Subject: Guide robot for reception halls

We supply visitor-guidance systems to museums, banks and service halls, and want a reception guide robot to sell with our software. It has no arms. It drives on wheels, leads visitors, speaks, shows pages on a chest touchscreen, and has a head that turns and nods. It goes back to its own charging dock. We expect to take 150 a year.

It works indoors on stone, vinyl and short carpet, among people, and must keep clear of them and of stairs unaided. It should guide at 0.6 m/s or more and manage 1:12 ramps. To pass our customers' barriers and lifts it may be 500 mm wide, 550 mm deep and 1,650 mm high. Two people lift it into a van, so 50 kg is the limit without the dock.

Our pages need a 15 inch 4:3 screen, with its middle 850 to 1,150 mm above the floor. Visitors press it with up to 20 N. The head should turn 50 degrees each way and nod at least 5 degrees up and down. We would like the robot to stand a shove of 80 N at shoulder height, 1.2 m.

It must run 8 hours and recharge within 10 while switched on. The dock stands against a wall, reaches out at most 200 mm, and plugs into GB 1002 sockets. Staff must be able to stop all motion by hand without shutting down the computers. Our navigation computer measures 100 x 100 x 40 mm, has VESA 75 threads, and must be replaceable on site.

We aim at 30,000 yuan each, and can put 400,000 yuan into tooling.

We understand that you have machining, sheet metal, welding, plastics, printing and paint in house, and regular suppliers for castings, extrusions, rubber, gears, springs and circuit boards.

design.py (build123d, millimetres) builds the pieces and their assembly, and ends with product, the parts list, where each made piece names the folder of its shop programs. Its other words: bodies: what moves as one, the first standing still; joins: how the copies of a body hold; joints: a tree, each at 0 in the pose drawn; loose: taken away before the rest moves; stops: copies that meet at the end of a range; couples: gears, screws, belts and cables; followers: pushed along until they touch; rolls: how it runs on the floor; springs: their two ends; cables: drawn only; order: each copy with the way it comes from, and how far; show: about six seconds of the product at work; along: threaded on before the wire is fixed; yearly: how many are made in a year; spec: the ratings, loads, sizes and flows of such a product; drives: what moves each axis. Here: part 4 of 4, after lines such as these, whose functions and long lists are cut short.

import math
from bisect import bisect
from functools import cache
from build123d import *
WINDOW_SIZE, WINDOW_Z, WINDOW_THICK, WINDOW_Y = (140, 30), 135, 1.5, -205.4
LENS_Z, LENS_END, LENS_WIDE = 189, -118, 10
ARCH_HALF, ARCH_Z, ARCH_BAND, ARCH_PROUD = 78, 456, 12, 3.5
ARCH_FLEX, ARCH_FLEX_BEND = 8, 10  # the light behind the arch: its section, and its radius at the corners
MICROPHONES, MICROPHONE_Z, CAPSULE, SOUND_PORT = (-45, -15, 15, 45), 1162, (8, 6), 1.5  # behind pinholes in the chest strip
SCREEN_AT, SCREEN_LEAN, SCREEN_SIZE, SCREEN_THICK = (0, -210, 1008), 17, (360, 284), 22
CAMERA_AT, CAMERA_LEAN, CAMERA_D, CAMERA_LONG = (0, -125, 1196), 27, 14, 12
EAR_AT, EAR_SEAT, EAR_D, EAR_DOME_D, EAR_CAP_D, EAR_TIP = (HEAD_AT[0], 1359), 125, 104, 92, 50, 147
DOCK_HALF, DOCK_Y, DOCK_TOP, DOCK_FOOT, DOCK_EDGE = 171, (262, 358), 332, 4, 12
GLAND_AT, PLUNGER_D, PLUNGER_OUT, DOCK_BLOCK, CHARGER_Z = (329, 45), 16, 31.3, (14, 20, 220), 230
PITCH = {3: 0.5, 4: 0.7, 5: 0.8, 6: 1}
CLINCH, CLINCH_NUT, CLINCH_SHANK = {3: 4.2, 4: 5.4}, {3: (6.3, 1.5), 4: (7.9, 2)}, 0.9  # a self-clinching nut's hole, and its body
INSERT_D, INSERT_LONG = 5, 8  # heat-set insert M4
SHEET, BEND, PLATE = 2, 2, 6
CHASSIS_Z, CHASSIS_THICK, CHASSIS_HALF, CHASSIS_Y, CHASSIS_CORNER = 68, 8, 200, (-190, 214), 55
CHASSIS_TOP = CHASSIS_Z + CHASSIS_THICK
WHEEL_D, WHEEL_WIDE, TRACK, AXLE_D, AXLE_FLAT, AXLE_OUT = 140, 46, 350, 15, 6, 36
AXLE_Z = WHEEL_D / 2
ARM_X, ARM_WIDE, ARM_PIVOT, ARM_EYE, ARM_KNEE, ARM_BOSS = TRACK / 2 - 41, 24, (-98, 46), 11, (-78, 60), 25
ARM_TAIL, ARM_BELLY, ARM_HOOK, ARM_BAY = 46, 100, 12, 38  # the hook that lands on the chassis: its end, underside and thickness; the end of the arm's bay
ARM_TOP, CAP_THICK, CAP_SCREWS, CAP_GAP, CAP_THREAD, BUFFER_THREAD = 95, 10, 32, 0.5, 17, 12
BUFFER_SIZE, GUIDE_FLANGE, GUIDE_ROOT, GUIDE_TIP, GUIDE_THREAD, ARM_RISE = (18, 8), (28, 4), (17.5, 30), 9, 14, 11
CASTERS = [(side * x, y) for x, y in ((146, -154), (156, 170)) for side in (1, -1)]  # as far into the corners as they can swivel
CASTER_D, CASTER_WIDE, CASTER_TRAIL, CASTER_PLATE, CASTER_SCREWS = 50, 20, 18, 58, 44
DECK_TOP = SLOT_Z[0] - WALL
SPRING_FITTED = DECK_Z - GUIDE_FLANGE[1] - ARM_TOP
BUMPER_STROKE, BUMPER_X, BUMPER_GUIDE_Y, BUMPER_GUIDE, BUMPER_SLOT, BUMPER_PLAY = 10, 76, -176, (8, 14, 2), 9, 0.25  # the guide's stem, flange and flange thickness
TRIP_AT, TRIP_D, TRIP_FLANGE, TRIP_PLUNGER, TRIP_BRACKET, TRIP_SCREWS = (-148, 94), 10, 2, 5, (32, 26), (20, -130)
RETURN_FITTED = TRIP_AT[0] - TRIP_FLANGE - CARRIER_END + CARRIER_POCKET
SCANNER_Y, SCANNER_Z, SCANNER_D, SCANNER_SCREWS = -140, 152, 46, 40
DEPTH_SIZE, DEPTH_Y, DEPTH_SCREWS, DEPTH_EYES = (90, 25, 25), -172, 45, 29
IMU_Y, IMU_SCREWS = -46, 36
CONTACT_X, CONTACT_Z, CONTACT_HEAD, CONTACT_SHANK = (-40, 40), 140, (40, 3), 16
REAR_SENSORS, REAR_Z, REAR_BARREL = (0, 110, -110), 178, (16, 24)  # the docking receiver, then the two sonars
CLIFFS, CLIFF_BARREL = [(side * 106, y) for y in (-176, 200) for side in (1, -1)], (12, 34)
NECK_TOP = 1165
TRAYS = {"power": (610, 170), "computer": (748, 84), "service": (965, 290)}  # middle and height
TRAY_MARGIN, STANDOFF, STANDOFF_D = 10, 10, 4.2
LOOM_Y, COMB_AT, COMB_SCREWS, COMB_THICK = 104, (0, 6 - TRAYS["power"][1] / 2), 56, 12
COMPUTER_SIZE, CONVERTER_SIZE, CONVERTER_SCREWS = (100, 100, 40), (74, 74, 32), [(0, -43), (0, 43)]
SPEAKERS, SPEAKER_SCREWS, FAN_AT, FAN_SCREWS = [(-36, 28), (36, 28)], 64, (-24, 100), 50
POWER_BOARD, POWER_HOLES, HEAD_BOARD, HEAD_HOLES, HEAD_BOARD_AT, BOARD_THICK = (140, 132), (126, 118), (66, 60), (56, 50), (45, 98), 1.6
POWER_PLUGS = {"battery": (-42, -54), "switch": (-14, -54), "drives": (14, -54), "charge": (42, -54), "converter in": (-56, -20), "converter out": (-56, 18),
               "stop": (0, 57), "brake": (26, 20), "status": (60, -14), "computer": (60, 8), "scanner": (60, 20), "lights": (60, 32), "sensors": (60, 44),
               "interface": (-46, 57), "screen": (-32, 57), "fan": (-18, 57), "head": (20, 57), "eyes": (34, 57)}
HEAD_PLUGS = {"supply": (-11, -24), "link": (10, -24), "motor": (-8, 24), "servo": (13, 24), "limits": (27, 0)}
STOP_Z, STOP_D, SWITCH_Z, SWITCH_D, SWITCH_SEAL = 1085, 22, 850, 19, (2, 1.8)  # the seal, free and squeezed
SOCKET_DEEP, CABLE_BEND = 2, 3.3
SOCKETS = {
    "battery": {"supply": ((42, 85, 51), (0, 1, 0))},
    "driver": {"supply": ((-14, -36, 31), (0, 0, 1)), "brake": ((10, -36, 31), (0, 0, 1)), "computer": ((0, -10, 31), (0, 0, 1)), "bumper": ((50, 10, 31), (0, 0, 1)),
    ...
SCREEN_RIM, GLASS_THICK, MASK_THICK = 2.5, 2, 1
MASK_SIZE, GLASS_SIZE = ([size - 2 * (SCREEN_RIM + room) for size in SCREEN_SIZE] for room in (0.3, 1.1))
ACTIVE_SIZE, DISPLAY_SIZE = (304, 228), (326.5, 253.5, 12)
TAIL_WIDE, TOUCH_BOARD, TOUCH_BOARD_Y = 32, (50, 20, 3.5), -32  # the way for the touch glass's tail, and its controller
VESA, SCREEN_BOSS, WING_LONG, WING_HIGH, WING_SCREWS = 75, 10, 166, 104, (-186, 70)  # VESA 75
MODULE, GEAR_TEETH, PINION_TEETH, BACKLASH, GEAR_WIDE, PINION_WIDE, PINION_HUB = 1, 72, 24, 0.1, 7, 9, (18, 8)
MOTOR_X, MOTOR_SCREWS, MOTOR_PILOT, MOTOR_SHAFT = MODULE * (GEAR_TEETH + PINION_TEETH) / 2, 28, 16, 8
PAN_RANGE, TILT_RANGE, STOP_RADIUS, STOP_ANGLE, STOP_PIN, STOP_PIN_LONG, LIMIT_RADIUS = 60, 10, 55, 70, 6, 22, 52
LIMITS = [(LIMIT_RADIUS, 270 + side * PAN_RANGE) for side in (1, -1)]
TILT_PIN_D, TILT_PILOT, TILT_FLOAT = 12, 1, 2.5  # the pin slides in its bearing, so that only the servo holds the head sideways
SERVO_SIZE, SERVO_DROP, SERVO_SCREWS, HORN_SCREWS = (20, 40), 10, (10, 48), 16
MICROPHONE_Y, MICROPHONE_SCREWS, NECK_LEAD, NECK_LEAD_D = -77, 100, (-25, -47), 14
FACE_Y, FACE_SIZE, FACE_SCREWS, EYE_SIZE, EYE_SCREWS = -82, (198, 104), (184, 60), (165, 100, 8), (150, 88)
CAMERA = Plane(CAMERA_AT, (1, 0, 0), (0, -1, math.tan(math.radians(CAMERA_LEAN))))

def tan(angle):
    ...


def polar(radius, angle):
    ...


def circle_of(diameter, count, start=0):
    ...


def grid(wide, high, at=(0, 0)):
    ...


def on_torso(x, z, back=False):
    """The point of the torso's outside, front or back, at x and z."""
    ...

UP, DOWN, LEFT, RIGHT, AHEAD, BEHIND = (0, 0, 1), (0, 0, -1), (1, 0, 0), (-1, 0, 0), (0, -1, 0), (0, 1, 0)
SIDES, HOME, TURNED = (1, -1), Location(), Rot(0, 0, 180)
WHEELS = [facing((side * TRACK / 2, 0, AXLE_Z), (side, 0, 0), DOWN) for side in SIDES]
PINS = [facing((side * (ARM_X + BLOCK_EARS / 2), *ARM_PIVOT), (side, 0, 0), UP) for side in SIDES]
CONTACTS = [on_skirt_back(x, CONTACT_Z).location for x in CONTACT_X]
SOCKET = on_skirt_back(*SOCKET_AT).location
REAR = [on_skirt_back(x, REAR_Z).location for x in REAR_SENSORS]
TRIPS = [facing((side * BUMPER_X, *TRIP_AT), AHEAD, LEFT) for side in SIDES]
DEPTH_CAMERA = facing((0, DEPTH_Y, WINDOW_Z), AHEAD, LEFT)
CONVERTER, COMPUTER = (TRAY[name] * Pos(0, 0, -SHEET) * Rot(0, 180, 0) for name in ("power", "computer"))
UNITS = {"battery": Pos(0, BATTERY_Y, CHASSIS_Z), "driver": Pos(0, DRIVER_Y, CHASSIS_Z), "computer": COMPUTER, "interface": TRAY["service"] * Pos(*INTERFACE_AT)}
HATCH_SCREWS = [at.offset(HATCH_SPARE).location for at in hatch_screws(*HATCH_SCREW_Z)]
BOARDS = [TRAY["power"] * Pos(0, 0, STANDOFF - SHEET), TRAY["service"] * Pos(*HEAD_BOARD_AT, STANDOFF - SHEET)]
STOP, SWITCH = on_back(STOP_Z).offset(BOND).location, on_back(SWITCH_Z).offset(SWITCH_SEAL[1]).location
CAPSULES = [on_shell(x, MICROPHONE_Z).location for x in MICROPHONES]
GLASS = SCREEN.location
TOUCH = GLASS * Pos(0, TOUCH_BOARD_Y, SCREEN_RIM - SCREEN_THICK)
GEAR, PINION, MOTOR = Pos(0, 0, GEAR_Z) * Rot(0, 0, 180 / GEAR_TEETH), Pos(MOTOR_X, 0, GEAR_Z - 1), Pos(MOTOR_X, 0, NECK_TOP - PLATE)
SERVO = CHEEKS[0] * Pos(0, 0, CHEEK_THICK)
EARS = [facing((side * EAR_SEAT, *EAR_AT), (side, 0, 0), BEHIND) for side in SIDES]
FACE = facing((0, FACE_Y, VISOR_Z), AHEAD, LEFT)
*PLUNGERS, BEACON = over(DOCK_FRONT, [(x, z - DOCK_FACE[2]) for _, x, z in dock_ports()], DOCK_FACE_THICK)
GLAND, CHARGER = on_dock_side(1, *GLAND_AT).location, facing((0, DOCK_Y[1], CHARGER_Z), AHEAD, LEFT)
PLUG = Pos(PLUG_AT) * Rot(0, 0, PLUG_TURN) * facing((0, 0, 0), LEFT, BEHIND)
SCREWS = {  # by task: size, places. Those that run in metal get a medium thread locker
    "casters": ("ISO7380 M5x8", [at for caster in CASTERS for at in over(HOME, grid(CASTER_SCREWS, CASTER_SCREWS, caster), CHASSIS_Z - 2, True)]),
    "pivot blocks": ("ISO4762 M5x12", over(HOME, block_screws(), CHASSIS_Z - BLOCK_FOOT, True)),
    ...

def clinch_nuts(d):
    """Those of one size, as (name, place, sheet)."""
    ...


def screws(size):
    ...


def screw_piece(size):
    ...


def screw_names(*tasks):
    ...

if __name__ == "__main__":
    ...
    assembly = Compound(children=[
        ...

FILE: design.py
        *screws("ISO4762 M4x16"),  # Cap screw M4x16
        *screws("ISO4762 M4x20"),  # Cap screw M4x20
        *screws("ISO4762 M4x25"),  # Cap screw M4x25
        *screws("ISO4762 M5x10"),  # Cap screw M5x10
        *screws("ISO4762 M5x12"),  # Cap screw M5x12
        *screws("ISO4762 M5x40"),  # Cap screw M5x40
        *screws("ISO4762 M6x10"),  # Cap screw M6x10
        *screws("ISO4762 M6x20"),  # Cap screw M6x20
        *screws("ISO4762 M6x25"),  # Cap screw M6x25
        *screws("ISO7380 M3x8"),  # Button screw M3x8
        *screws("ISO7380 M4x6"),  # Button screw M4x6
        *screws("ISO7380 M4x8"),  # Button screw M4x8
        *screws("ISO7380 M4x10"),  # Button screw M4x10
        *screws("ISO7380 M5x8"),  # Button screw M5x8
        *screws("TAPPING 2.9x9.5"),  # Tapping screw 2.9x9.5
        *screws("TAPPING 4.2x13"),  # Tapping screw 4.2x13
    ])


# ---------------------------------------------------------------- product

WHITE, SILVER, BLACK, CYAN, BLUE = "white paint", "silver paint", "#0c0c0e paint", "#20f0ff plastic", "#1c7fe0 paint"
FRAME_COAT, CASE, ALLOY, STEEL = "dark grey paint", "black plastic", "aluminium 6061-T6", "steel DC01"


def made(material, finish, *names, **more):
    return {name: {"folder": name.lower().replace(" ", "_"), "material": material, "finish": finish, **more} for name in names}


def bought(name, grams, finish=CASE, **more):
    return {"bought": name, "grams": grams, "finish": finish, **more}


def thread(d, z0, z1, spots=((0, 0),), male=False, pitch=None):
    return [{"male": male, "d": d, "pitch": pitch or PITCH[d], "from": [x, y, z0], "to": [x, y, z1]} for x, y in spots]


def copies(name, *numbers):
    return [f"{name}-{k}" for k in numbers]


def one(*names):
    return [f"{name}-1" for name in names]


def way_of(place, sign=1):
    return [round(sign * v, 5) + 0 for v in Plane(place).z_dir]


def put(names, way=None, travel=40, **more):
    names = [name if name[0] == "@" or name.rpartition("-")[2].isdigit() else f"{name}-1" for name in ([names] if isinstance(names, str) else names)]
    return {"put": names, **({"from": list(way), "travel": travel} if way else {}), **more}


def screw_in(*tasks):
    """The steps that drive these screws, each along its own axis."""
    ways = {}
    for task in tasks:
        for name, place in zip(screw_names(task), SCREWS[task][1]):
            ways.setdefault((tuple(way_of(place)), float(SCREWS[task][0].split("x")[1]) + 2), []).append(name)
    return [put(names, way, travel) for (way, travel), names in ways.items()]


def group(name, *steps):
    return {"group": name, "steps": list(steps)}


def clinch_in(*sheets):
    """The steps that press these sheets' nuts in."""
    ways = {}
    for name, place, sheet in NUTS:
        if sheet in sheets:
            ways.setdefault(tuple(way_of(place)), []).append(name)
    return [put(names, way, 4) for way, names in ways.items()]


def joined(how, base, *others):
    return [[*(name if name.rpartition("-")[2].isdigit() else f"{name}-1" for name in (other, base)), how] for other in others]


def arm_angle(y, z, level):
    """How far an arm turns until its point (y, z) reaches that level."""
    y, z = y - ARM_PIVOT[0], z - ARM_PIVOT[1]
    return round(math.degrees(math.asin((level - ARM_PIVOT[1]) / math.hypot(y, z)) - math.atan2(z, y)), 2)


def to(x=None, y=None, z=None):
    """A cable's next corner: what is left out stays as it was."""
    return x, y, z


def on(place, x=0, y=0, z=0):
    return (place * Pos(x, y, z)).position


def plug(name, shift=0):
    board, (x, y) = (BOARDS[0], POWER_PLUGS[name]) if name in POWER_PLUGS else (BOARDS[1], HEAD_PLUGS[name])
    return on(board, x + shift, y, BOARD_THICK)


def socket(unit, name):
    at, way = SOCKETS[unit][name]
    return on(UNITS[unit], *(Vector(at) - Vector(way) * SOCKET_DEEP))


def cable(d, *corners):
    """Straight runs with round bends. A body's name begins the run that it carries, and the cable hangs free between two runs."""
    runs, through = [("frame", [])], []
    for corner in corners:
        if isinstance(corner, str):
            runs.append((corner, []))
        else:
            runs[-1][1].append(Vector(*(tuple(runs[-1][1][-1])[k] if v is None else v for k, v in enumerate(corner))))
    for body, points in runs:
        ways = [(b - a).normalized() for a, b in zip(points, points[1:])]
        spots = list(zip(points[:1], ways))
        for point, a, b in zip(points[1:], ways, ways[1:]):
            back = max(CABLE_BEND * d * tan(a.get_angle(b) / 2), d)
            spots += [(point - a * back, a), (point + b * back, b)]
        for at, way in [*spots, *zip(points[-1:], ways[-1:])]:
            through.append([body, [round(v, 2) for v in at], [round(v, 4) for v in way]])
    return {"d": d, "finish": "black rubber", "through": through}


ARM_RANGE = [arm_angle(ARM_TAIL, ARM_BELLY, CHASSIS_TOP), arm_angle(BUFFER_SIZE[0] / 2, ARM_TOP + BUFFER_SIZE[1], ARM_TOP + BUFFER_SIZE[1] + ARM_RISE)]
HUB_MOTOR = "brushless hub motor 5.5 inch 24 V 150 W, 4 N m, with bearings, Hall sensors and 1024 line encoder"
CASTER = "swivel plate castor 50 mm, polyurethane wheel, 40 kg"
GEARMOTOR = "DC motor 12 V 6 W with 36 mm gearhead 100:1 and encoder, 0.6 N m at 30 rpm"
BUS_SERVO = "bus servo 12 V 30 kg cm with magnetic absolute encoder"
STOP_BUTTON = "emergency stop button 22 mm, latching, 2 NC contacts 24 V 6 A"
BUMPER_SWITCH = "plunger switch M10, NC contact 30 V 1 A, 2 mm to trip and 8 mm overtravel"
CORNER_FLEX = "diffused LED flex 4 x 6, 12 V 1 W, cyan"
TOUR = 900
NUTS = clinch_nuts(3) + clinch_nuts(4)
HANDS = list(enumerate(("left", "right"), 1))
BACK_RIBS = [(5, "Lower back rib"), (7, "Middle back rib"), (9, "Upper back rib")]  # each with the number of its first insert
SCREEN_WAY = way_of(GLASS)
LAPS = [*copies("Lower side lap", 1, 2), *copies("Upper side lap", 1, 2)]

# Supply rails
#   25.2 V 20 A: battery > 20 A fuse on the power board > main switch > drive relay and converter
#   25.2 V 14 A, drives: the 30 A relay > wheel driver, which limits its draw to that; a resistor precharges it before the relay closes
#     The stop button's first contact opens the driver's stop input, so that it brakes, and the relay drops 1.4 s later
#     Without a supply the driver shorts the windings, and the robot only creeps on a ramp
#   12 V 10 A: 7.5 A fuse > converter > one fuse for each lead: both computers, both displays, scanner, sensor bus, lights and fan
#   12 V 4 A, head drives: their own 5 A fuse > the stop button's second contact > head board
#   5 V: the computers' USB ports for cameras, touch controller, microphones and inertial sensor; the head board's regulator for its sensors
#   29.4 V 5 A: the dock's charger > contacts or socket > diodes and 7.5 A fuse > battery; a shift's charge goes back in 6 hours with the robot on
#     The beacon enables the charger only while the robot's receiver answers it
# Motors and what they report, each on the lead of its name
#   hub motors, Hall sensors and encoders: the wheel driver, 15 A peak each, set over CAN by the navigation computer; they brake electrically, with at most 2.6 N m each
#   both bumper switches, in series: the wheel driver's second stop input
#   docking receiver, rear sonars and cliff sensors: one RS-485 bus of the navigation computer
#   status: the charge, switched and drive rails, divided down, to the navigation computer; it won't drive off a live socket or with a welded relay
#   pan motor, its encoder and both limit switches: the head board's H-bridge, limited to 1.1 A, and its controller
#   tilt servo: the head board's serial bus, 2.7 A peak
#   fan and lights: the power board. Speakers: the interface computer's amplifier
#   The plugs that pass the neck's sleeves are small: micro HDMI (11 x 7) for the eyes, threaded first, then JST XH (10 x 6, 3 A) for the servo, and JST GH (8 x 4, 1 A) for the rest
LIMIT_Z, CROSS_Z = 1122, 808  # where the limit leads cross the frame, and where leads pass forward between two trays
DISPLAY_BACK, TAIL_Z = -GLASS_THICK - MASK_THICK - DISPLAY_SIZE[2], SCREEN_RIM - SCREEN_THICK + 2
BARREL_END, CLIFF_TOP = -REAR_BARREL[1], CHASSIS_Z + CLIFF_BARREL[1]
CABLES = [
    cable(7, plug("battery"), to(y=LOOM_Y), to(z=socket("battery", "supply").Z), socket("battery", "supply")),
    cable(7, plug("switch"), to(y=LOOM_Y), on(SWITCH, z=-50), on(SWITCH, z=-22)),
    cable(7, plug("drives"), to(y=LOOM_Y), socket("driver", "supply")),
    cable(3, plug("brake"), to(y=LOOM_Y), to(x=socket("driver", "brake").X, z=560), socket("driver", "brake")),
    *(cable(3, plug("charge", shift), to(y=LOOM_Y), to(z=CONTACT_Z + 3 * shift + 18), on(place, z=-50), on(place, z=-end))
      for place, shift, end in zip((*CONTACTS, SOCKET), (0, -5, 5), (CONTACT_SHANK, CONTACT_SHANK, 13))),
    *(cable(6, socket("driver", hand), to(z=140), to(side * 97, 60), to(y=0, z=125), to(z=100),
            f"{hand} arm", on(wheel, z=-WHEEL_WIDE / 2 - AXLE_OUT - 2), on(wheel, z=-WHEEL_WIDE / 2 - AXLE_OUT)) for (_, hand), side, wheel in zip(HANDS, SIDES, WHEELS)),
    *(cable(2.5, socket("driver", "bumper") + Vector(side * 1.3, 0, 0), to(z=115), to(x=side * BUMPER_X), on(trip, z=-45), on(trip, z=-22)) for side, trip in zip(SIDES, TRIPS)),
    cable(4, socket("computer", "driver"), to(y=0), to(z=170), to(x=0, y=130), socket("driver", "computer")),
    cable(5, socket("computer", "scanner"), to(y=0), to(z=170), to(x=-10, y=-85), to(y=SCANNER_Y + 25)),
    cable(4, socket("computer", "depth"), to(y=0), to(z=157), to(y=-98), to(y=-112, z=138), to(0, -142, WINDOW_Z), on(DEPTH_CAMERA)),
    cable(3, socket("computer", "inertial"), to(y=0), to(z=240), to(y=IMU_Y), to(z=DECK_TOP + 12)),
    # The sensor bus and its supply enter at the docking receiver, and run on down each side
    cable(2.5, socket("computer", "sensors"), to(y=0), to(z=182), to(26, 120), on(REAR[0], -2, 4, -50), on(REAR[0], -2, 4, BARREL_END)),
    cable(2.5, plug("sensors"), to(y=82), to(x=-55, z=520), to(z=184), to(-30, 90), on(REAR[0], 2, 4, -50), on(REAR[0], 2, 4, BARREL_END)),
    *(lead for side, sonar, (x, front), (_, back) in zip(SIDES, REAR[1:], CLIFFS[:2], CLIFFS[2:]) for lead in (
        cable(2.5, on(REAR[0], -side * 4, -2, BARREL_END), on(REAR[0], -side * 4, -2, -38), on(sonar, side * 4, -2, -38), on(sonar, side * 4, -2, BARREL_END)),
        cable(2.5, on(sonar, -side * 2, -2, BARREL_END), on(sonar, -side * 2, -2, -38), to(x - side * 2, back, 130), to(z=CLIFF_TOP)),
        cable(2.5, (x + side * 3, back, CLIFF_TOP), to(z=125), to(y=front), to(z=CLIFF_TOP)))),
    cable(5, plug("converter in"), to(y=90), to(x=50, z=512), to(x=20, y=44), on(CONVERTER, 20, -CONVERTER_SIZE[1] / 2, 16)),
    cable(5, plug("converter out"), to(y=98), to(z=503), to(x=8, y=44), on(CONVERTER, 8, -CONVERTER_SIZE[1] / 2, 16)),
    cable(4, plug("computer"), to(y=86), to(x=-46, z=512), to(x=-41, y=38), socket("computer", "supply")),
    cable(3, plug("status"), to(y=100), to(x=socket("computer", "status").X, z=CROSS_Z), to(y=socket("computer", "status").Y), socket("computer", "status")),
    cable(4, plug("scanner"), to(y=92), to(x=-52, z=520), to(z=170), to(x=10, y=-85), to(y=SCANNER_Y + 25)),
    *(cable(2.5, plug("lights", side * 1.3), to(y=LOOM_Y), to(x=-55 - side * 1.3, z=520), to(z=186), to(x=side * 54, y=-95), to(side * 150, -140, LENS_Z + 4), to(side * 179, -169))
      for side in SIDES),
    cable(2.5, plug("lights"), to(y=88), to(x=-49, z=520), to(z=472), to(x=-40, y=-110), to(0, -135, ARCH_Z - ARCH_BAND / 2), on_torso(0, ARCH_Z - ARCH_BAND / 2) + Vector(0, ARCH_FLEX, 0)),
    cable(4, plug("interface"), to(y=88), to(y=76, z=820), socket("interface", "supply")),
    cable(2.5, plug("fan"), to(y=96), to(x=5.5, z=950), to(y=70, z=1000), to(z=TRAYS["service"][0] + FAN_AT[1] - 30)),
    cable(6, plug("stop"), to(y=92), to(z=1040), on(STOP, z=-66), on(STOP, z=-40)),
    cable(4, plug("head"), to(y=96), to(x=-6.5, z=950), to(z=1018), plug("supply") + Vector(0, 24, 0), plug("supply")),
    cable(3, socket("interface", "link"), to(y=100), to(x=-68, z=965), to(z=1015), plug("link") + Vector(0, 28, 0), plug("link")),
    *(cable(2.5, socket("interface", hand), to(z=TRAYS["service"][0] + SPEAKERS[0][1] - 27)) for _, hand in HANDS),
    cable(5, socket("computer", "network"), to(y=0), to(z=881), socket("interface", "network")),
    # The chest screen: video, supply, the touch controller's USB lead, and the glass's flat tail
    cable(7, socket("interface", "screen"), to(y=0), on(GLASS, z=-110), on(GLASS, z=DISPLAY_BACK)),
    cable(3, plug("screen"), to(y=84), to(z=CROSS_Z), to(y=10), on(GLASS, -7, 0, -100), on(GLASS, -7, 0, DISPLAY_BACK)),
    cable(3, socket("interface", "touch"), to(y=10), on(GLASS, 6.5, 5, -110), on(GLASS, 6.5, 5, TAIL_Z), on(TOUCH, 6.5, TOUCH_BOARD[1] / 2, 2)),
    cable(0.3, on(GLASS, 0, 1 - GLASS_SIZE[1] / 2, -GLASS_THICK), on(GLASS, 0, 1 - GLASS_SIZE[1] / 2, TAIL_Z), on(TOUCH, 0, -TOUCH_BOARD[1] / 2, 2)),
    cable(3, socket("interface", "camera"), to(y=20), to(-27, -49, 1100), to(z=1180), to(y=-66), on(CAMERA.location, z=-CAMERA_LONG - 12), on(CAMERA.location, z=-CAMERA_LONG)),
    cable(3, socket("interface", "microphones"), to(y=10), to(-22, -45, 1100), to(z=1177), to(y=MICROPHONE_Y + 6, z=NECK_TOP + 5)),
    *(cable(1.5, on(at, z=-CAPSULE[1]), on(at, z=-CAPSULE[1] - 8), to(0.8 * x, MICROPHONE_Y - 20, NECK_TOP + 5), to(y=MICROPHONE_Y - 6)) for x, at in zip(MICROPHONES, CAPSULES)),
    cable(4, plug("motor"), to(y=86), to(z=1128), to(y=35), to(x=10, z=1040), to(MOTOR_X, 0, 1030), on(MOTOR, z=-102)),
    *(cable(2.5, plug("limits", side * 1.3), to(y=94), to(x=-49 - side * 1.3, z=LIMIT_Z), to(y=-42 if side > 0 else 0), to(*polar(*at)), to(z=NECK_TOP - 10))
      for side, at in zip(SIDES, LIMITS)),
    # Up the pan shaft's bore, where they twist, and on to the head in a free loop
    cable(3.5, plug("servo"), to(y=86), to(x=-44, z=1121), to(y=40), to(-4, 0, 1070), to(z=1100),
          "neck", (-4, 0, 1215), to(z=1270), to(12, EAR_AT[0], 1305), on(SERVO, 0, -SERVO_DROP - SERVO_SIZE[1] / 2, -19)),
    cable(4.5, socket("interface", "eyes"), to(x=3, y=0), to(z=1100), "neck", (3, 0, 1215), to(z=1250), "head", on(FACE, -6, 0, -22), on(FACE, -6, 0, SHEET - 10)),
    cable(3, plug("eyes"), to(y=84), to(z=CROSS_Z), to(y=0), to(z=1020), to(-1, -4.5, 1070), to(z=1100),
          "neck", (-1, -4.5, 1215), to(z=1250), "head", on(FACE, -13, 0, -22), on(FACE, -13, 0, SHEET - 10)),
    # The dock: its mains cord, the charger's two leads, and the beacon's
    cable(6, "dock", on(CHARGER, 75, 0, 20), to(x=120), to(y=GLAND_AT[0] - 2, z=GLAND_AT[1]), on(GLAND, z=-20), on(GLAND, z=50), to(x=290, y=305, z=3), to(x=395, y=251), to(x=478, y=197),
          on(PLUG, z=-40), on(PLUG)),
    *(cable(3, "dock", on(CHARGER, x, -35, 23), to(z=CONTACT_Z), on(plunger, z=-30)) for x, plunger in zip(CONTACT_X, PLUNGERS)),
    cable(3, "dock", on(CHARGER, 0, -35, 23), to(z=REAR_Z), on(BEACON, z=BARREL_END)),
]

product = {
    "name": "Reception guide robot with touchscreen",
    "yearly": 150,
    "pieces": {
        **made("ABS", WHITE, "Skirt", "Bumper", "Base cover", "Waist shell", "Chest shell", "Back shell", "Back hatch", "Dock housing"),
        **made("foam", "black foam", "Screen mask"),  # double-sided acrylic foam tape, on which the glass floats as the housing grows
        **made("acrylic", "#08080a plastic", "Visor", "Sensor window", "Dock face"),  # the visor is smoked and the window passes infrared
        **made("ABS", "white plastic", "Head front", "Head back", "Screen housing", "Dock block"),
        **made("ABS", SILVER, "Foot ring", "Collar"),
        **made("PA12", BLACK, "Lower panel", "Upper panel", "Slot core", "Tongue strip", "Left seam strip", "Right seam strip", "Centre strip", "Left inset", "Right inset",
               "Left shoulder trim", "Right shoulder trim", "Collar ring", "Ear dome"),
        **made("PA12", SILVER, "Arch plate", "Label plate", "Chest strip", "Left oval plate", "Right oval plate", "Visor rim", "Ear ring", "Ear cap"),
        **made("PA12", BLUE, "Left oval bezel", "Right oval bezel", "Ear bezel"),
        **made("PA12", "light grey plastic", "Lower waist rib", "Upper waist rib", "Lower chest rib", "Upper chest rib", "Lower back rib", "Middle back rib", "Upper back rib",
               "Left trunnion", "Right trunnion", "Loom comb", "Bumper carrier", "Cover block", "Speaker duct", "Lower side lap", "Upper side lap"),
        **made("resin", CYAN, "Left corner lens", "Right corner lens", "Light arch"),
        **made(ALLOY, "aluminium", "Swing arm", "Axle cap", "Pivot block", "Deck post", "Neck plate", "Pan housing",
               "Turntable", "Servo cheek", "Bearing cheek", "Face frame"),
        **made("aluminium 6063-T6", "polished aluminium", "Neck sleeve"),
        **made("aluminium 5052-H32", "aluminium", "Upright", "Frame tie", "Computer tray", "Power tray", "Service tray", "Screen bracket"),
        **made(STEEL, FRAME_COAT, "Battery strap", "Skirt bracket", "Sensor bracket", "Bumper bracket", "Dock plate"),
        **made("mild steel S235", FRAME_COAT, "Chassis plate", "Deck", "Belly pan"),
        **made("mild steel S235", BLACK, "Slot ceiling"),
        **made("stainless steel 303", "stainless steel", "Pivot pin", "Bumper guide", "Tilt pin", "Pan shaft", "Pan pinion"),
        **made("acetal (POM)", "white plastic", "Pan gear", "Spring guide"),
        **made("brass C360", "nickel", "Charge contact", threads=thread(6, -2, -CONTACT_SHANK, male=True)),
        **made("spring steel", "steel", "Wheel spring", "Bumper spring"),
        **made("FR4", "green plastic", "Power board", "Head board"),
        "Hub stator": bought(HUB_MOTOR, 1300, "steel"), "Hub rotor": bought(HUB_MOTOR, 950, "aluminium"), "Tyre": bought(HUB_MOTOR, 300, "black rubber"),
        "Caster plate": bought(CASTER, 85, "zinc steel"), "Caster fork": bought(CASTER, 70, "zinc steel"), "Caster wheel": bought(CASTER, 45, "grey rubber"),
        "Arm bush": bought("flanged plain bearing 8 x 10 x 11, polymer", 1, "beige plastic", material="acetal (POM)"),
        "Bump stop": bought("rubber buffer 18 x 8 with M4 stud", 5, "black rubber", threads=thread(4, 0, -10, male=True)),
        "Pivot clip": {"bought": "DIN6799 7"},
        "Battery": bought("lithium battery pack 7S8P 25.2 V 20 Ah with protection board and thermistor", 3300, "#2858b0 plastic"),
        "Battery pad": bought("self-adhesive foam pad 4 mm", 3, "black foam", material="foam"),
        "Wheel driver": bought("two-channel hub motor servo driver 24 V 2 x 15 A, CAN, with two stop inputs, an adjustable limit on braking torque and relays that short the windings when it is off", 420),
        "Laser scanner": bought("laser scanner 905 nm, 270 degrees, 20 m, 12 V 3 W", 150, threads=thread(3, 0, 6, grid(SCANNER_SCREWS, SCANNER_SCREWS))),
        "Depth camera": bought("depth camera, USB, 5 V 2 W", 75, threads=thread(3, 0, 6, circle_of(DEPTH_SCREWS, 2))),
        "Inertial sensor": bought("nine-axis inertial sensor, USB, 5 V 0.2 W", 20),
        "Bumper switch": bought(BUMPER_SWITCH, 14, "nickel", threads=thread(TRIP_D, 0, -14, male=True, pitch=1)), "Bumper plunger": bought(BUMPER_SWITCH, 4, "steel"),
        "Bumper nut": bought("panel nut M10 x 1", 2, "nickel", threads=thread(TRIP_D, 0, 3, pitch=1)),
        "Cliff sensor": bought("infrared distance sensor M12, RS-485, 12 V 0.2 W", 15, threads=thread(CLIFF_BARREL[0], 0, -24, male=True, pitch=1)),
        "Cliff nut": bought("panel nut M12 x 1", 3, "nickel", threads=thread(CLIFF_BARREL[0], 0, 4, pitch=1)),
        **{name: bought(unit, 15, threads=thread(REAR_BARREL[0], 0, -18, male=True, pitch=1)) for name, unit in (
            ("Rear sonar", "ultrasonic sensor M16, RS-485, 12 V 0.2 W"), ("Docking receiver", "infrared docking receiver M16, RS-485, 12 V 0.2 W"),
            ("Dock beacon", "infrared docking beacon M16 with three coded beams and an enable output, 12 V 0.5 W"))},
        "Sensor nut": bought("plastic nut M16 x 1", 1, threads=thread(REAR_BARREL[0], 0, 3, pitch=1)),
        "Left corner light": bought(CORNER_FLEX, 3, CYAN), "Right corner light": bought(CORNER_FLEX, 3, CYAN), "Arch light": bought("diffused LED flex 8 x 8, 12 V 1 W, cyan", 16, CYAN),
        "Contact washer": bought("large washer ISO 7093, 6.4 x 18 x 1.6", 3, "zinc steel"), "Contact nut": {"bought": "ISO4032 M6"},
        "Main switch": bought("latching push switch 19 mm, 36 V 20 A", 30, "stainless steel", threads=thread(SWITCH_D, 0, -14, male=True, pitch=1)),
        "Switch nut": bought("panel nut M19 x 1", 3, "nickel", threads=thread(SWITCH_D, 0, 3, pitch=1)),
        "Switch seal": bought("sealing washer 19 x 23 x 2", 1, "black rubber", material="rubber EPDM"),
        "Charge socket": {"bought": "JACK 5.5x2.1"}, "Socket nut": {"bought": "ISO4035 M8x1"},
        "Navigation computer": bought("fanless mini PC 12 V 12 W with VESA 75 threads", 750, threads=thread(4, 0, 8, grid(VESA, VESA))),
        "Interface computer": bought("Android computer 12 V 8 W with amplifier, wireless and antennas", 320),
        "Converter": bought("DC converter 24 V to 12 V 10 A, potted", 280, "aluminium"),
        "Standoff": {"bought": f"STANDOFF M3x{STANDOFF}"},
        "Speaker": bought("boxed speaker 4 ohm 3 W", 90), "Fan": bought("fan 60 mm 12 V 1 W", 40),
        "Speaker seal": bought("self-adhesive foam ring 46 x 53 x 3", 1, "black foam", material="foam"),
        "Insert": {"bought": f"INSERT M4x{INSERT_LONG}"}, **{f"Clinch nut M{d}": {"bought": f"CLINCH M{d}"} for d in CLINCH},
        "Chest display": bought("LCD panel 15 inch 1024 x 768, 12 V 8 W", 950, "#0a5cf0 plastic"),
        "Touch glass": bought("capacitive touch glass 15 inch with flat tail", 500, "clear", material="glass"),
        "Touch controller": bought("touch controller, USB, 5 V 0.3 W", 5, "green plastic"),
        "Stop button": bought(STOP_BUTTON, 45, "yellow plastic", threads=thread(STOP_D, 0, -16, male=True, pitch=1)), "Stop mushroom": bought(STOP_BUTTON, 10, "red plastic"),
        "Stop nut": bought("panel nut M22 x 1", 4, "nickel", threads=thread(STOP_D, 0, 4, pitch=1)),
        "Collar camera": bought("barrel camera 14 mm, 2 megapixel, USB, 5 V 1 W", 10),
        "Microphone array": bought("four-channel microphone array processor with echo cancelling, USB, 5 V 0.5 W", 15),
        "Microphone capsule": bought("microphone capsule 6 mm in a rubber boot", 1, "black rubber"),
        "Pan bearing outer": {"bought": "BEARING 6805"}, "Pan bearing inner": {"bought": "BEARING 6805"},
        "Tilt bearing outer": {"bought": "BEARING 625"}, "Tilt bearing inner": {"bought": "BEARING 625"},
        "Pan circlip": bought("circlip DIN 471 25 x 1.2", 2, "blackened steel", material="spring steel", flexible=True),
        "Shaft sleeve": bought("rubber cable sleeve for an 18 mm hole", 1, "black rubber", material="rubber EPDM"),
        "Plate sleeve": bought("rubber cable sleeve for a 14 mm hole", 1, "black rubber", material="rubber EPDM"),
        "Pan motor": bought(GEARMOTOR, 380, "steel", threads=thread(3, 0, -6, circle_of(MOTOR_SCREWS, 4, 45))), "Pan motor shaft": bought(GEARMOTOR, 15, "steel"),
        "Limit switch": bought("Hall proximity switch M5, 5 V", 5, "nickel", threads=thread(5, -10, 22, male=True)), "Limit nut": {"bought": "ISO4035 M5"},
        "Limit magnet": {"bought": "MAGNET 6x6"}, "Stop pin": bought("spring pin ISO 8752, 6 x 22", 3, "blackened steel", material="spring steel"),

        "Tilt servo": bought(BUS_SERVO, 58), "Servo horn": bought(BUS_SERVO, 5, "aluminium", threads=thread(3, 11, 15, circle_of(HORN_SCREWS, 4))),
        "Eye display": bought("LCD module 7 inch 1024 x 600, micro HDMI, 12 V 3 W", 230, threads=thread(3, 0, 6, grid(*EYE_SCREWS))),
        "Charger": bought("sealed lithium charger 230 V to 29.4 V 5 A, class II, with fuse, enable input and 12 V auxiliary output", 600),
        "Dock plunger": bought("sprung charging contact M16, 10 A, insulated", 35, "brass", threads=thread(PLUNGER_D, 0, -20, male=True, pitch=1)),
        "Dock foot": bought("self-adhesive rubber foot 14 x 7.5", 1, "black rubber", material="rubber EPDM"),
        "Wall buffer": bought("rubber buffer 20 x 26 with M4 thread", 14, "black rubber", threads=thread(4, 0, 8)),
        "Plunger nut": bought("panel nut M16 x 1", 3, "nickel", threads=thread(PLUNGER_D, 0, 3, pitch=1)),
        "Mains plug": bought("moulded mains plug GB 1002, 250 V 6 A", 15),
        "Dock gland": {"bought": "GLAND M12", "finish": CASE}, "Gland nut": bought("gland nut M12 x 1.5", 1, threads=thread(12, 0, 3, pitch=1.5)),
        "Gland seal": bought("sealing washer 12 x 17 x 1.5", 1, "black rubber", material="rubber EPDM"),
        **{screw_piece(size): {"bought": size} for size, _ in SCREWS.values()},
    },
    "bodies": {
        "frame": one("Chassis plate"),
        **{f"{hand} arm": [f"Swing arm-{k}", f"Axle cap-{k}", f"Hub stator-{k}", f"Bump stop-{k}", *copies("Arm bush", 2 * k - 1, 2 * k), *screw_names(f"{hand} cap")] for k, hand in HANDS},
        **{f"{hand} wheel": [f"Hub rotor-{k}", f"Tyre-{k}"] for k, hand in HANDS},
        **{f"caster fork {k}": [f"Caster fork-{k}"] for k in range(1, 5)},
        **{f"caster wheel {k}": [f"Caster wheel-{k}"] for k in range(1, 5)},
        "bumper": [*one("Bumper", "Bumper carrier"), *copies("Insert", 11, 12), *copies("Bumper guide", 1, 2), *screw_names("bumper")],
        **{f"{hand} bumper plunger": [f"Bumper plunger-{k}"] for k, hand in HANDS},
        "neck": [*one("Pan shaft", "Pan circlip", "Pan gear", "Turntable", "Limit magnet", "Neck sleeve", "Servo cheek", "Bearing cheek", "Tilt servo", "Tilt bearing outer"),
                 *copies("Pan bearing inner", 1, 2), *copies("Shaft sleeve", 1, 2), "Stop pin-3", *screw_names("gear", "cheeks", "turntable", "servo", "sleeve")],
        "pinion": [*one("Pan pinion", "Pan motor shaft"), *screw_names("pinion")],
        "head": [*one("Head front", "Head back", "Left trunnion", "Right trunnion", "Servo horn", "Tilt pin", "Tilt bearing inner", "Face frame", "Eye display", "Visor rim", "Visor"),
                 *(f"Ear {part}-{k}" for part in ("ring", "dome", "bezel", "cap") for k in (1, 2)), *screw_names("horn", "tilt pin", "eye display", "face frame", "visor", "nape", "ears")],
        "dock": [*one("Dock plate", "Dock housing", "Dock face", "Charger", "Dock gland", "Gland seal", "Gland nut", "Mains plug", "Dock beacon"), "Sensor nut-4",
                 *(f"{name}-{k}" for name in ("Dock block", "Dock plunger", "Plunger nut", "Dock foot", "Wall buffer") for k in (1, 2)),
                 *screw_names("charger", "wall buffers", "dock"), *(name for name, _, sheet in NUTS if sheet == "Dock plate-1")],
    },
    "joins": [
        *(join for k, _ in HANDS for join in joined("press", f"Swing arm-{k}", *copies("Arm bush", 2 * k - 1, 2 * k))),
        *([f"Hub stator-{k}", f"{jaw}-{k}", "clamp"] for k, _ in HANDS for jaw in ("Swing arm", "Axle cap")),
        *joined("glue", "Skirt", "Left corner lens", "Right corner lens"), *joined("glue", "Bumper", "Bumper carrier"),
        # Each light is bedded in clear silicone with its lit face against its lens
        *joined("glue", "Left corner lens", "Left corner light"), *joined("glue", "Right corner lens", "Right corner light"),
        *joined("glue", "Light arch", "Arch light"),
        *joined("glue", "Lower panel", "Sensor window"), *joined("glue", "Base cover", "Upper panel", "Foot ring", *copies("Cover block", 1, 2, 3, 4)),
        *joined("press", "Power tray", *copies("Standoff", 1, 2, 3, 4)), *joined("press", "Service tray", *copies("Standoff", 5, 6, 7, 8)),
        # Clinch nuts and standoffs lock into their sheets as they are pressed; pads, foam rings, feet and the touch controller stick by tape
        *([name, sheet, "press"] for name, _, sheet in NUTS), *joined("glue", "Battery strap", "Battery pad"), *([f"Speaker seal-{k}", f"Speaker-{k}", "glue"] for k in (1, 2)),
        # The inserts are knurled, and set with heat
        *joined("press", "Screen housing", *copies("Insert", 1, 2, 3, 4)), *(join for k, rib in BACK_RIBS for join in joined("press", rib, *copies("Insert", k, k + 1))),
        *joined("press", "Bumper carrier", *copies("Insert", 11, 12)),
        *joined("glue", "Screen housing", "Chest display", "Screen mask", "Touch controller"), *joined("glue", "Screen mask", "Touch glass", "Chest display"),
        *joined("glue", "Waist shell", "Lower waist rib", "Upper waist rib", "Tongue strip", "Left seam strip", "Right seam strip", "Centre strip",
                "Light arch", "Arch plate", "Left inset", "Right inset"),
        *joined("glue", "Chest shell", "Lower chest rib", "Upper chest rib", "Label plate", "Chest strip", "Left oval bezel", "Right oval bezel"),
        *joined("glue", "Chest strip", *copies("Microphone capsule", 1, 2, 3, 4)), *joined("glue", "Back hatch", "Speaker duct"),
        *joined("glue", "Back shell", "Lower back rib", "Middle back rib", "Upper back rib", "Left shoulder trim", "Right shoulder trim", *LAPS),
        *joined("glue", "Left oval bezel", "Left oval plate"), *joined("glue", "Right oval bezel", "Right oval plate"),
        *joined("glue", "Collar", "Collar camera"), *joined("rests", "Collar", "Collar ring"),
        *joined("press", "Pan housing", *copies("Pan bearing outer", 1, 2)), *joined("press", "Pan shaft", *copies("Pan bearing inner", 1, 2), *copies("Shaft sleeve", 1, 2)),
        *joined("press", "Neck plate", "Plate sleeve", *copies("Stop pin", 1, 2)), *joined("press", "Turntable", "Stop pin-3"), *joined("glue", "Turntable", "Limit magnet"),
        *joined("press", "Bearing cheek", "Tilt bearing outer"),
        *joined("glue", "Head front", "Left trunnion", "Right trunnion"), *joined("glue", "Visor rim", "Visor"),
        *([f"Ear {a}-{k}", f"Ear {b}-{k}", how] for k in (1, 2) for a, b, how in (("dome", "ring", "snap"), ("bezel", "dome", "glue"), ("cap", "bezel", "glue"))),
        *joined("glue", "Dock housing", "Dock face", *copies("Dock block", 1, 2), *copies("Dock foot", 1, 2)),
    ],
    "joints": [
        *({"name": f"{hand} suspension", "type": "hinge", "on": "frame", "moves": f"{hand} arm", "at": [SIDES[k - 1] * ARM_X, *ARM_PIVOT], "axis": LEFT, "range": ARM_RANGE} for k, hand in HANDS),
        *({"name": f"{hand} wheel", "type": "hinge", "on": f"{hand} arm", "moves": f"{hand} wheel", "at": [SIDES[k - 1] * TRACK / 2, 0, AXLE_Z], "axis": LEFT} for k, hand in HANDS),
        *({"name": f"caster swivel {k}", "type": "hinge", "on": "frame", "moves": f"caster fork {k}", "at": [x, y, CHASSIS_Z - 7], "axis": UP} for k, (x, y) in enumerate(CASTERS, 1)),
        *({"name": f"caster wheel {k}", "type": "hinge", "on": f"caster fork {k}", "moves": f"caster wheel {k}", "at": [x, y + CASTER_TRAIL, CASTER_D / 2], "axis": LEFT} for k, (x, y) in enumerate(CASTERS, 1)),
        {"name": "bumper", "type": "slide", "on": "frame", "moves": "bumper", "at": [0, BUMPER_GUIDE_Y, CHASSIS_TOP], "axis": BEHIND, "range": [0, BUMPER_STROKE]},
        *({"name": f"{hand} bumper switch", "type": "slide", "on": "frame", "moves": f"{hand} bumper plunger", "at": [SIDES[k - 1] * BUMPER_X, *TRIP_AT], "axis": BEHIND,
           "range": [0, BUMPER_STROKE]} for k, hand in HANDS),
        {"name": "head pan", "type": "hinge", "on": "frame", "moves": "neck", "at": [0, 0, NECK_TOP], "axis": UP, "range": [-PAN_RANGE, PAN_RANGE]},
        {"name": "pan pinion", "type": "hinge", "on": "frame", "moves": "pinion", "at": [MOTOR_X, 0, NECK_TOP], "axis": UP},
        {"name": "head tilt", "type": "hinge", "on": "neck", "moves": "head", "at": [0, *EAR_AT], "axis": LEFT, "range": [-TILT_RANGE, TILT_RANGE]},
        {"name": "dock", "type": "slide", "on": "frame", "moves": "dock", "at": [0, DOCK_Y[0], CONTACT_Z], "axis": BEHIND, "range": [0, TOUR], "loose": True},
    ],
    # The pan's pins meet 4 degrees past its limit switches, and the servo keeps the nod's limits itself
    "stops": [
        *({"joint": f"{hand} suspension", "at": ARM_RANGE[0], "between": [f"Swing arm-{k}", "Chassis plate-1"]} for k, hand in HANDS),
        *({"joint": f"{hand} suspension", "at": ARM_RANGE[1], "between": [f"Bump stop-{k}", f"Spring guide-{k}"]} for k, hand in HANDS),
        {"joint": "bumper", "at": 0, "between": one("Bumper guide", "Chassis plate")},
        {"joint": "bumper", "at": BUMPER_STROKE, "between": one("Bumper carrier", "Chassis plate")},
    ],
    "followers": [{"joint": f"{hand} bumper switch", "between": [f"Bumper plunger-{k}", "Bumper carrier-1"], "toward": -1} for k, hand in HANDS],
    "springs": [
        *({"copy": f"Wheel spring-{k}", "from": [f"{hand} arm", [SIDES[k - 1] * ARM_X, 0, ARM_TOP]], "to": ["frame", [SIDES[k - 1] * ARM_X, 0, ARM_TOP + SPRING_FITTED]]} for k, hand in HANDS),
        *({"copy": f"Bumper spring-{k}", "from": ["frame", list(on(trip, z=TRIP_FLANGE))], "to": ["bumper", list(on(trip, z=TRIP_FLANGE + RETURN_FITTED))]} for k, trip in enumerate(TRIPS, 1)),
    ],
    "couples": [{"follows": "pan pinion", "drive": "head pan", "ratio": -GEAR_TEETH / PINION_TEETH, "between": one("Pan pinion", "Pan gear")}],
    "drives": [
        *({"joint": f"{hand} wheel", "by": [f"Hub stator-{k}", f"Hub rotor-{k}"], "rated": 4, "peak": 12, "speed": 820} for k, hand in HANDS),
        {"joint": "head pan", "by": one("Pan motor", "Pan motor shaft"), "rated": 1.5, "peak": 3, "speed": 60},
        {"joint": "head tilt", "by": one("Tilt servo", "Servo horn"), "rated": 1, "peak": 2.9, "speed": 40},
    ],
    "rolls": {"along": AHEAD, "wheels": [*([f"{hand} wheel", f"Tyre-{k}"] for k, hand in HANDS), *([f"caster wheel {k}", f"Caster wheel-{k}"] for k in range(1, 5))]},
    "cables": CABLES,
    "order": [
        put("Chassis plate"),
        *(put([f"Caster {part}-{k}" for part in ("plate", "fork", "wheel")], DOWN) for k in range(1, 5)), *screw_in("casters"),
        put(copies("Cliff sensor", 1, 2, 3, 4), DOWN), put(copies("Cliff nut", 1, 2, 3, 4), UP),
        *(step for k, hand in HANDS for step in (
            group(f"{hand} drive", put(f"Swing arm-{k}"), put(f"Arm bush-{2 * k - 1}", LEFT, 15), put(f"Arm bush-{2 * k}", RIGHT, 15), put(f"Bump stop-{k}", UP, 15),
                  put([f"Hub stator-{k}", f"Hub rotor-{k}", f"Tyre-{k}"], DOWN), put(f"Axle cap-{k}", DOWN), *screw_in(f"{hand} cap"),
                  put(f"Pivot block-{k}", UP), put(f"Pivot pin-{k}", way_of(PINS[k - 1]), 55), put(f"Pivot clip-{k}", DOWN, 15)),
            put(f"@{hand} drive", way_of(PINS[k - 1]), 110))),
        *(step for name in copies("Skirt bracket", 1, 2, 3, 4) for step in (group(name.lower(), put(name), *clinch_in(name)), put(f"@{name.lower()}", UP))),
        put(copies("Bumper bracket", 1, 2), UP), *screw_in("pivot blocks", "skirt brackets", "bumper brackets"),
        *(put([f"Bumper switch-{k}", f"Bumper plunger-{k}"], AHEAD, 30) for k in (1, 2)), put(copies("Bumper nut", 1, 2), BEHIND, 25),
        put(copies("Deck post", 1, 2, 3, 4), UP), *screw_in("posts"), put(copies("Wheel spring", 1, 2), UP),
        group("deck", put("Deck"), put(copies("Spring guide", 1, 2), DOWN), put("Inertial sensor", UP), *screw_in("guides", "inertial sensor")),
        put("@deck", UP, 90), *screw_in("deck"),
        group("skirt", put("Skirt"),
              *(step for hand in ("Left", "Right") for step in (
                  group(f"{hand} lamp", put(f"{hand} corner lens"), put(f"{hand} corner light", DOWN, 15)), put(f"@{hand} lamp", UP, 20))),
              put([*copies("Charge contact", 1, 2), *copies("Rear sonar", 1, 2), *one("Charge socket", "Docking receiver")], way_of(SOCKET)),
              put(copies("Contact washer", 1, 2), way_of(SOCKET, -1), 25), put([*copies("Contact nut", 1, 2), *copies("Sensor nut", 1, 2, 3), "Socket nut-1"], way_of(SOCKET, -1), 25)),
        put("@skirt", UP, 230), *screw_in("skirt"), put("Slot core", UP),
        group("cover", put("Base cover"), put(copies("Cover block", 1, 2, 3, 4), DOWN), put("Slot ceiling", DOWN), *screw_in("cover"), put("Upper panel", AHEAD), put("Foot ring", UP)),
        put("@cover", UP), *screw_in("core"),
        # Two screws from below free the bumper, and two more the sensor drawer
        group("panel", put("Lower panel"), put("Sensor window", AHEAD)),
        group("sensors", put("Sensor bracket"), *clinch_in("Sensor bracket-1"), put("Depth camera", AHEAD), *screw_in("depth camera"),
              put("Laser scanner", UP), *screw_in("scanner"), put("@panel", UP, 130), *screw_in("lower panel")),
        put("@sensors", AHEAD, 120), *screw_in("sensor bracket"),
        group("carrier", put("Bumper carrier"), put(copies("Insert", 11, 12), DOWN, 30)),
        group("bumper", put("Bumper"), put("@carrier", BEHIND, 110)),
        put(copies("Bumper spring", 1, 2), AHEAD), put("@bumper", AHEAD, 110), put(copies("Bumper guide", 1, 2), DOWN, 25), *screw_in("bumper"),
        group("frame", put(copies("Upright", 1, 2)), *clinch_in(*copies("Upright", 1, 2)), put(copies("Frame tie", 1, 2, 3, 4), AHEAD), *screw_in("ties"),
              put("Screen bracket-1", LEFT), put("Screen bracket-2", RIGHT), *screw_in("wings")),
        put("@frame", UP, 220), *screw_in("feet"),
        group("pan shaft", put("Pan shaft"), put("Shaft sleeve-1", UP, 10), put("Shaft sleeve-2", DOWN, 10), put("Pan gear", DOWN, 60), *screw_in("gear")),
        group("yoke", put("Turntable"), put(["Stop pin-3", "Limit magnet-1"], DOWN), put("Servo cheek", UP), put("Bearing cheek", UP), *screw_in("cheeks"),
              put(one("Tilt bearing outer", "Tilt bearing inner"), RIGHT, 10), put("Tilt pin", RIGHT, 10)),
        group("neck", put("Neck plate"), put([*copies("Stop pin", 1, 2), "Plate sleeve-1"], UP), put("Pan housing", UP, 50), *screw_in("housing"),
              put(one("Pan bearing outer", "Pan bearing inner"), UP, 10), put(["Pan bearing outer-2", "Pan bearing inner-2"], DOWN, 10),
              put(one("Pan motor", "Pan motor shaft"), DOWN), put("Microphone array", UP), *screw_in("pan motor", "microphones"),
              put(copies("Limit switch", 1, 2), UP), put(copies("Limit nut", 1, 2), UP), put("Pan pinion", UP, 25), *screw_in("pinion"),
              put("@pan shaft", UP, 60), put("Pan circlip", DOWN, 10), put("@yoke", UP), *screw_in("turntable"),
              put(one("Tilt servo", "Servo horn"), LEFT), *screw_in("servo"), put("Neck sleeve", UP, 200), *screw_in("sleeve")),
        put("@neck", UP, 120), *screw_in("neck plate"),
        group("arch", put("Light arch"), put("Arch light", BEHIND)),
        group("waist", put("Waist shell"), put("Tongue strip", BEHIND, 190), put(one("Left seam strip", "Right seam strip"), UP),
              put(one("Lower waist rib", "Upper waist rib"), BEHIND, 190), put("@arch", AHEAD), put(one("Arch plate", "Centre strip"), AHEAD)),
        put("@waist", AHEAD, 200), *screw_in("waist"),
        group("chest", put("Chest shell"), put(one("Lower chest rib", "Upper chest rib"), BEHIND, 190), put(one("Label plate", "Chest strip"), AHEAD),
              *(put(f"Microphone capsule-{k}", way_of(at, -1), 10) for k, at in enumerate(CAPSULES, 1))),
        put("@chest", AHEAD, 230), *screw_in("chest"),
        group("screen", put("Screen housing"), put(copies("Insert", 1, 2, 3, 4), way_of(GLASS, -1), 12),
              *(put(name, SCREEN_WAY, 25) for name in ("Touch controller", "Chest display", "Screen mask", "Touch glass"))),
        put("@screen", SCREEN_WAY), *screw_in("screen"),
        group("back", put("Back shell"), put(LAPS, AHEAD), *(step for k, rib in BACK_RIBS for step in (
            group(rib.lower(), put(rib), *(put(f"Insert-{n}", way_of(HATCH_SCREWS[n - 5]), 12) for n in (k, k + 1))), put(f"@{rib.lower()}", AHEAD, 170)))),
        put("@back", BEHIND, 180), *screw_in("back"),
        # The trays go in through the hatch, and come out the same way
        group("power", put("Power tray"), *clinch_in("Power tray-1"), put(copies("Standoff", 1, 2, 3, 4), AHEAD, 15), put("Converter", AHEAD),
              put(one("Power board", "Loom comb"), BEHIND), *screw_in("converter", "power board", "comb")),
        group("computer", put("Computer tray"), put("Navigation computer", AHEAD), *screw_in("computer")),
        group("service", put("Service tray"), *clinch_in("Service tray-1"), put(copies("Standoff", 5, 6, 7, 8), AHEAD, 15),
              put([*one("Interface computer", "Fan", "Head board"), *copies("Speaker", 1, 2)], BEHIND), *screw_in("interface and speakers", "fan", "head board"),
              put(copies("Speaker seal", 1, 2), BEHIND, 10)),
        *(put(f"@{name}", BEHIND, 160) for name in TRAYS), *screw_in(*(f"{name} tray" for name in TRAYS)),
        group("hatch", put("Back hatch"), put("Speaker duct", AHEAD), put(one("Stop button", "Stop mushroom"), way_of(STOP), 50), put("Stop nut", way_of(STOP, -1)),
              put("Switch seal", way_of(SWITCH)), put("Main switch", way_of(SWITCH)), put("Switch nut", way_of(SWITCH, -1))),
        put("@hatch", BEHIND, 90), *screw_in("hatch"),
        group("collar", put("Collar"), put("Collar camera", way_of(CAMERA.location), 20)),
        put("@collar", UP, 230), *screw_in("collar"), put("Collar ring", UP, 190),
        *(step for hand, way in (("Left", LEFT), ("Right", RIGHT)) for step in (
            put(one(f"{hand} inset", f"{hand} oval bezel", f"{hand} shoulder trim"), way), put(f"{hand} oval plate", way))),
        # The face frame spaces and clocks the trunnions; the visor's rim and the ear rings then place the head's front on them for bonding
        group("visor", put("Visor rim"), put("Visor", AHEAD, 70)),
        group("head", put("Face frame"), put("Eye display", AHEAD), *screw_in("eye display"), put(one("Left trunnion", "Right trunnion"), BEHIND), *screw_in("face frame"),
              put("@visor", AHEAD, 70), *screw_in("visor"), *(put(f"Ear ring-{k}", way_of(EARS[k - 1])) for k in (1, 2)), *screw_in("ears"), put("Head front", AHEAD, 130)),
        put("@head", UP, 160, aside={"Tilt pin-1": [TILT_FLOAT, 0, 0]}), *screw_in("horn", "tilt pin"),
        put("Head back", path=[(0, 40, 0), (0, 90, 50)]), *screw_in("nape"),
        *(put(f"Ear {part}-{k}", way_of(EARS[k - 1])) for k in (1, 2) for part in ("dome", "bezel", "cap")),
        # The battery goes in last, from below, with the robot on a stand
        group("strap", put("Battery strap"), put("Battery pad", DOWN, 90)),
        group("belly", put("Belly pan"), put(one("Battery", "Wheel driver"), UP), put("@strap", UP, 90), *screw_in("strap and driver")),
        put("@belly", DOWN, 130), *screw_in("belly pan"),
        group("dock housing", put("Dock housing"), put(copies("Dock block", 1, 2), BEHIND), put(copies("Dock foot", 1, 2), DOWN, 10), put("Dock face", AHEAD),
              put([*copies("Dock plunger", 1, 2), "Dock beacon-1"], AHEAD), put([*copies("Plunger nut", 1, 2), "Sensor nut-4"], BEHIND),
              put("Gland seal", way_of(GLAND)), put("Dock gland", way_of(GLAND)), put("Gland nut", way_of(GLAND, -1), 15)),
        group("dock", put("Dock plate"), *clinch_in("Dock plate-1"), put("Charger", AHEAD), put(copies("Wall buffer", 1, 2), BEHIND), *screw_in("charger", "wall buffers"),
              put("@dock housing", AHEAD, 110), *screw_in("dock")),
        put("@dock", BEHIND, 100), put("Mains plug", UP),
    ],
    "show": [
        {"light": True, "seconds": 0.5},
        {"move": {"roll": TOUR / 2, "dock": TOUR / 2}, "seconds": 1.8},
        {"move": {"head pan": -50, "head tilt": -6}, "seconds": 1},
        {"move": {"head pan": 50}, "seconds": 1.6},
        {"move": {"head pan": 0, "head tilt": 9}, "seconds": 0.9},
        {"move": {"head tilt": 0, "roll": TOUR, "dock": TOUR}, "seconds": 1.4},
    ],
    "spec": {
        "grams": 44000,
        "volts": 25.2, "watts": 55, "run_hours": 8,
        "loads": [{"on": "Touch glass-1", "newtons": 20, "way": way_of(GLASS, -1)}],
    },
}
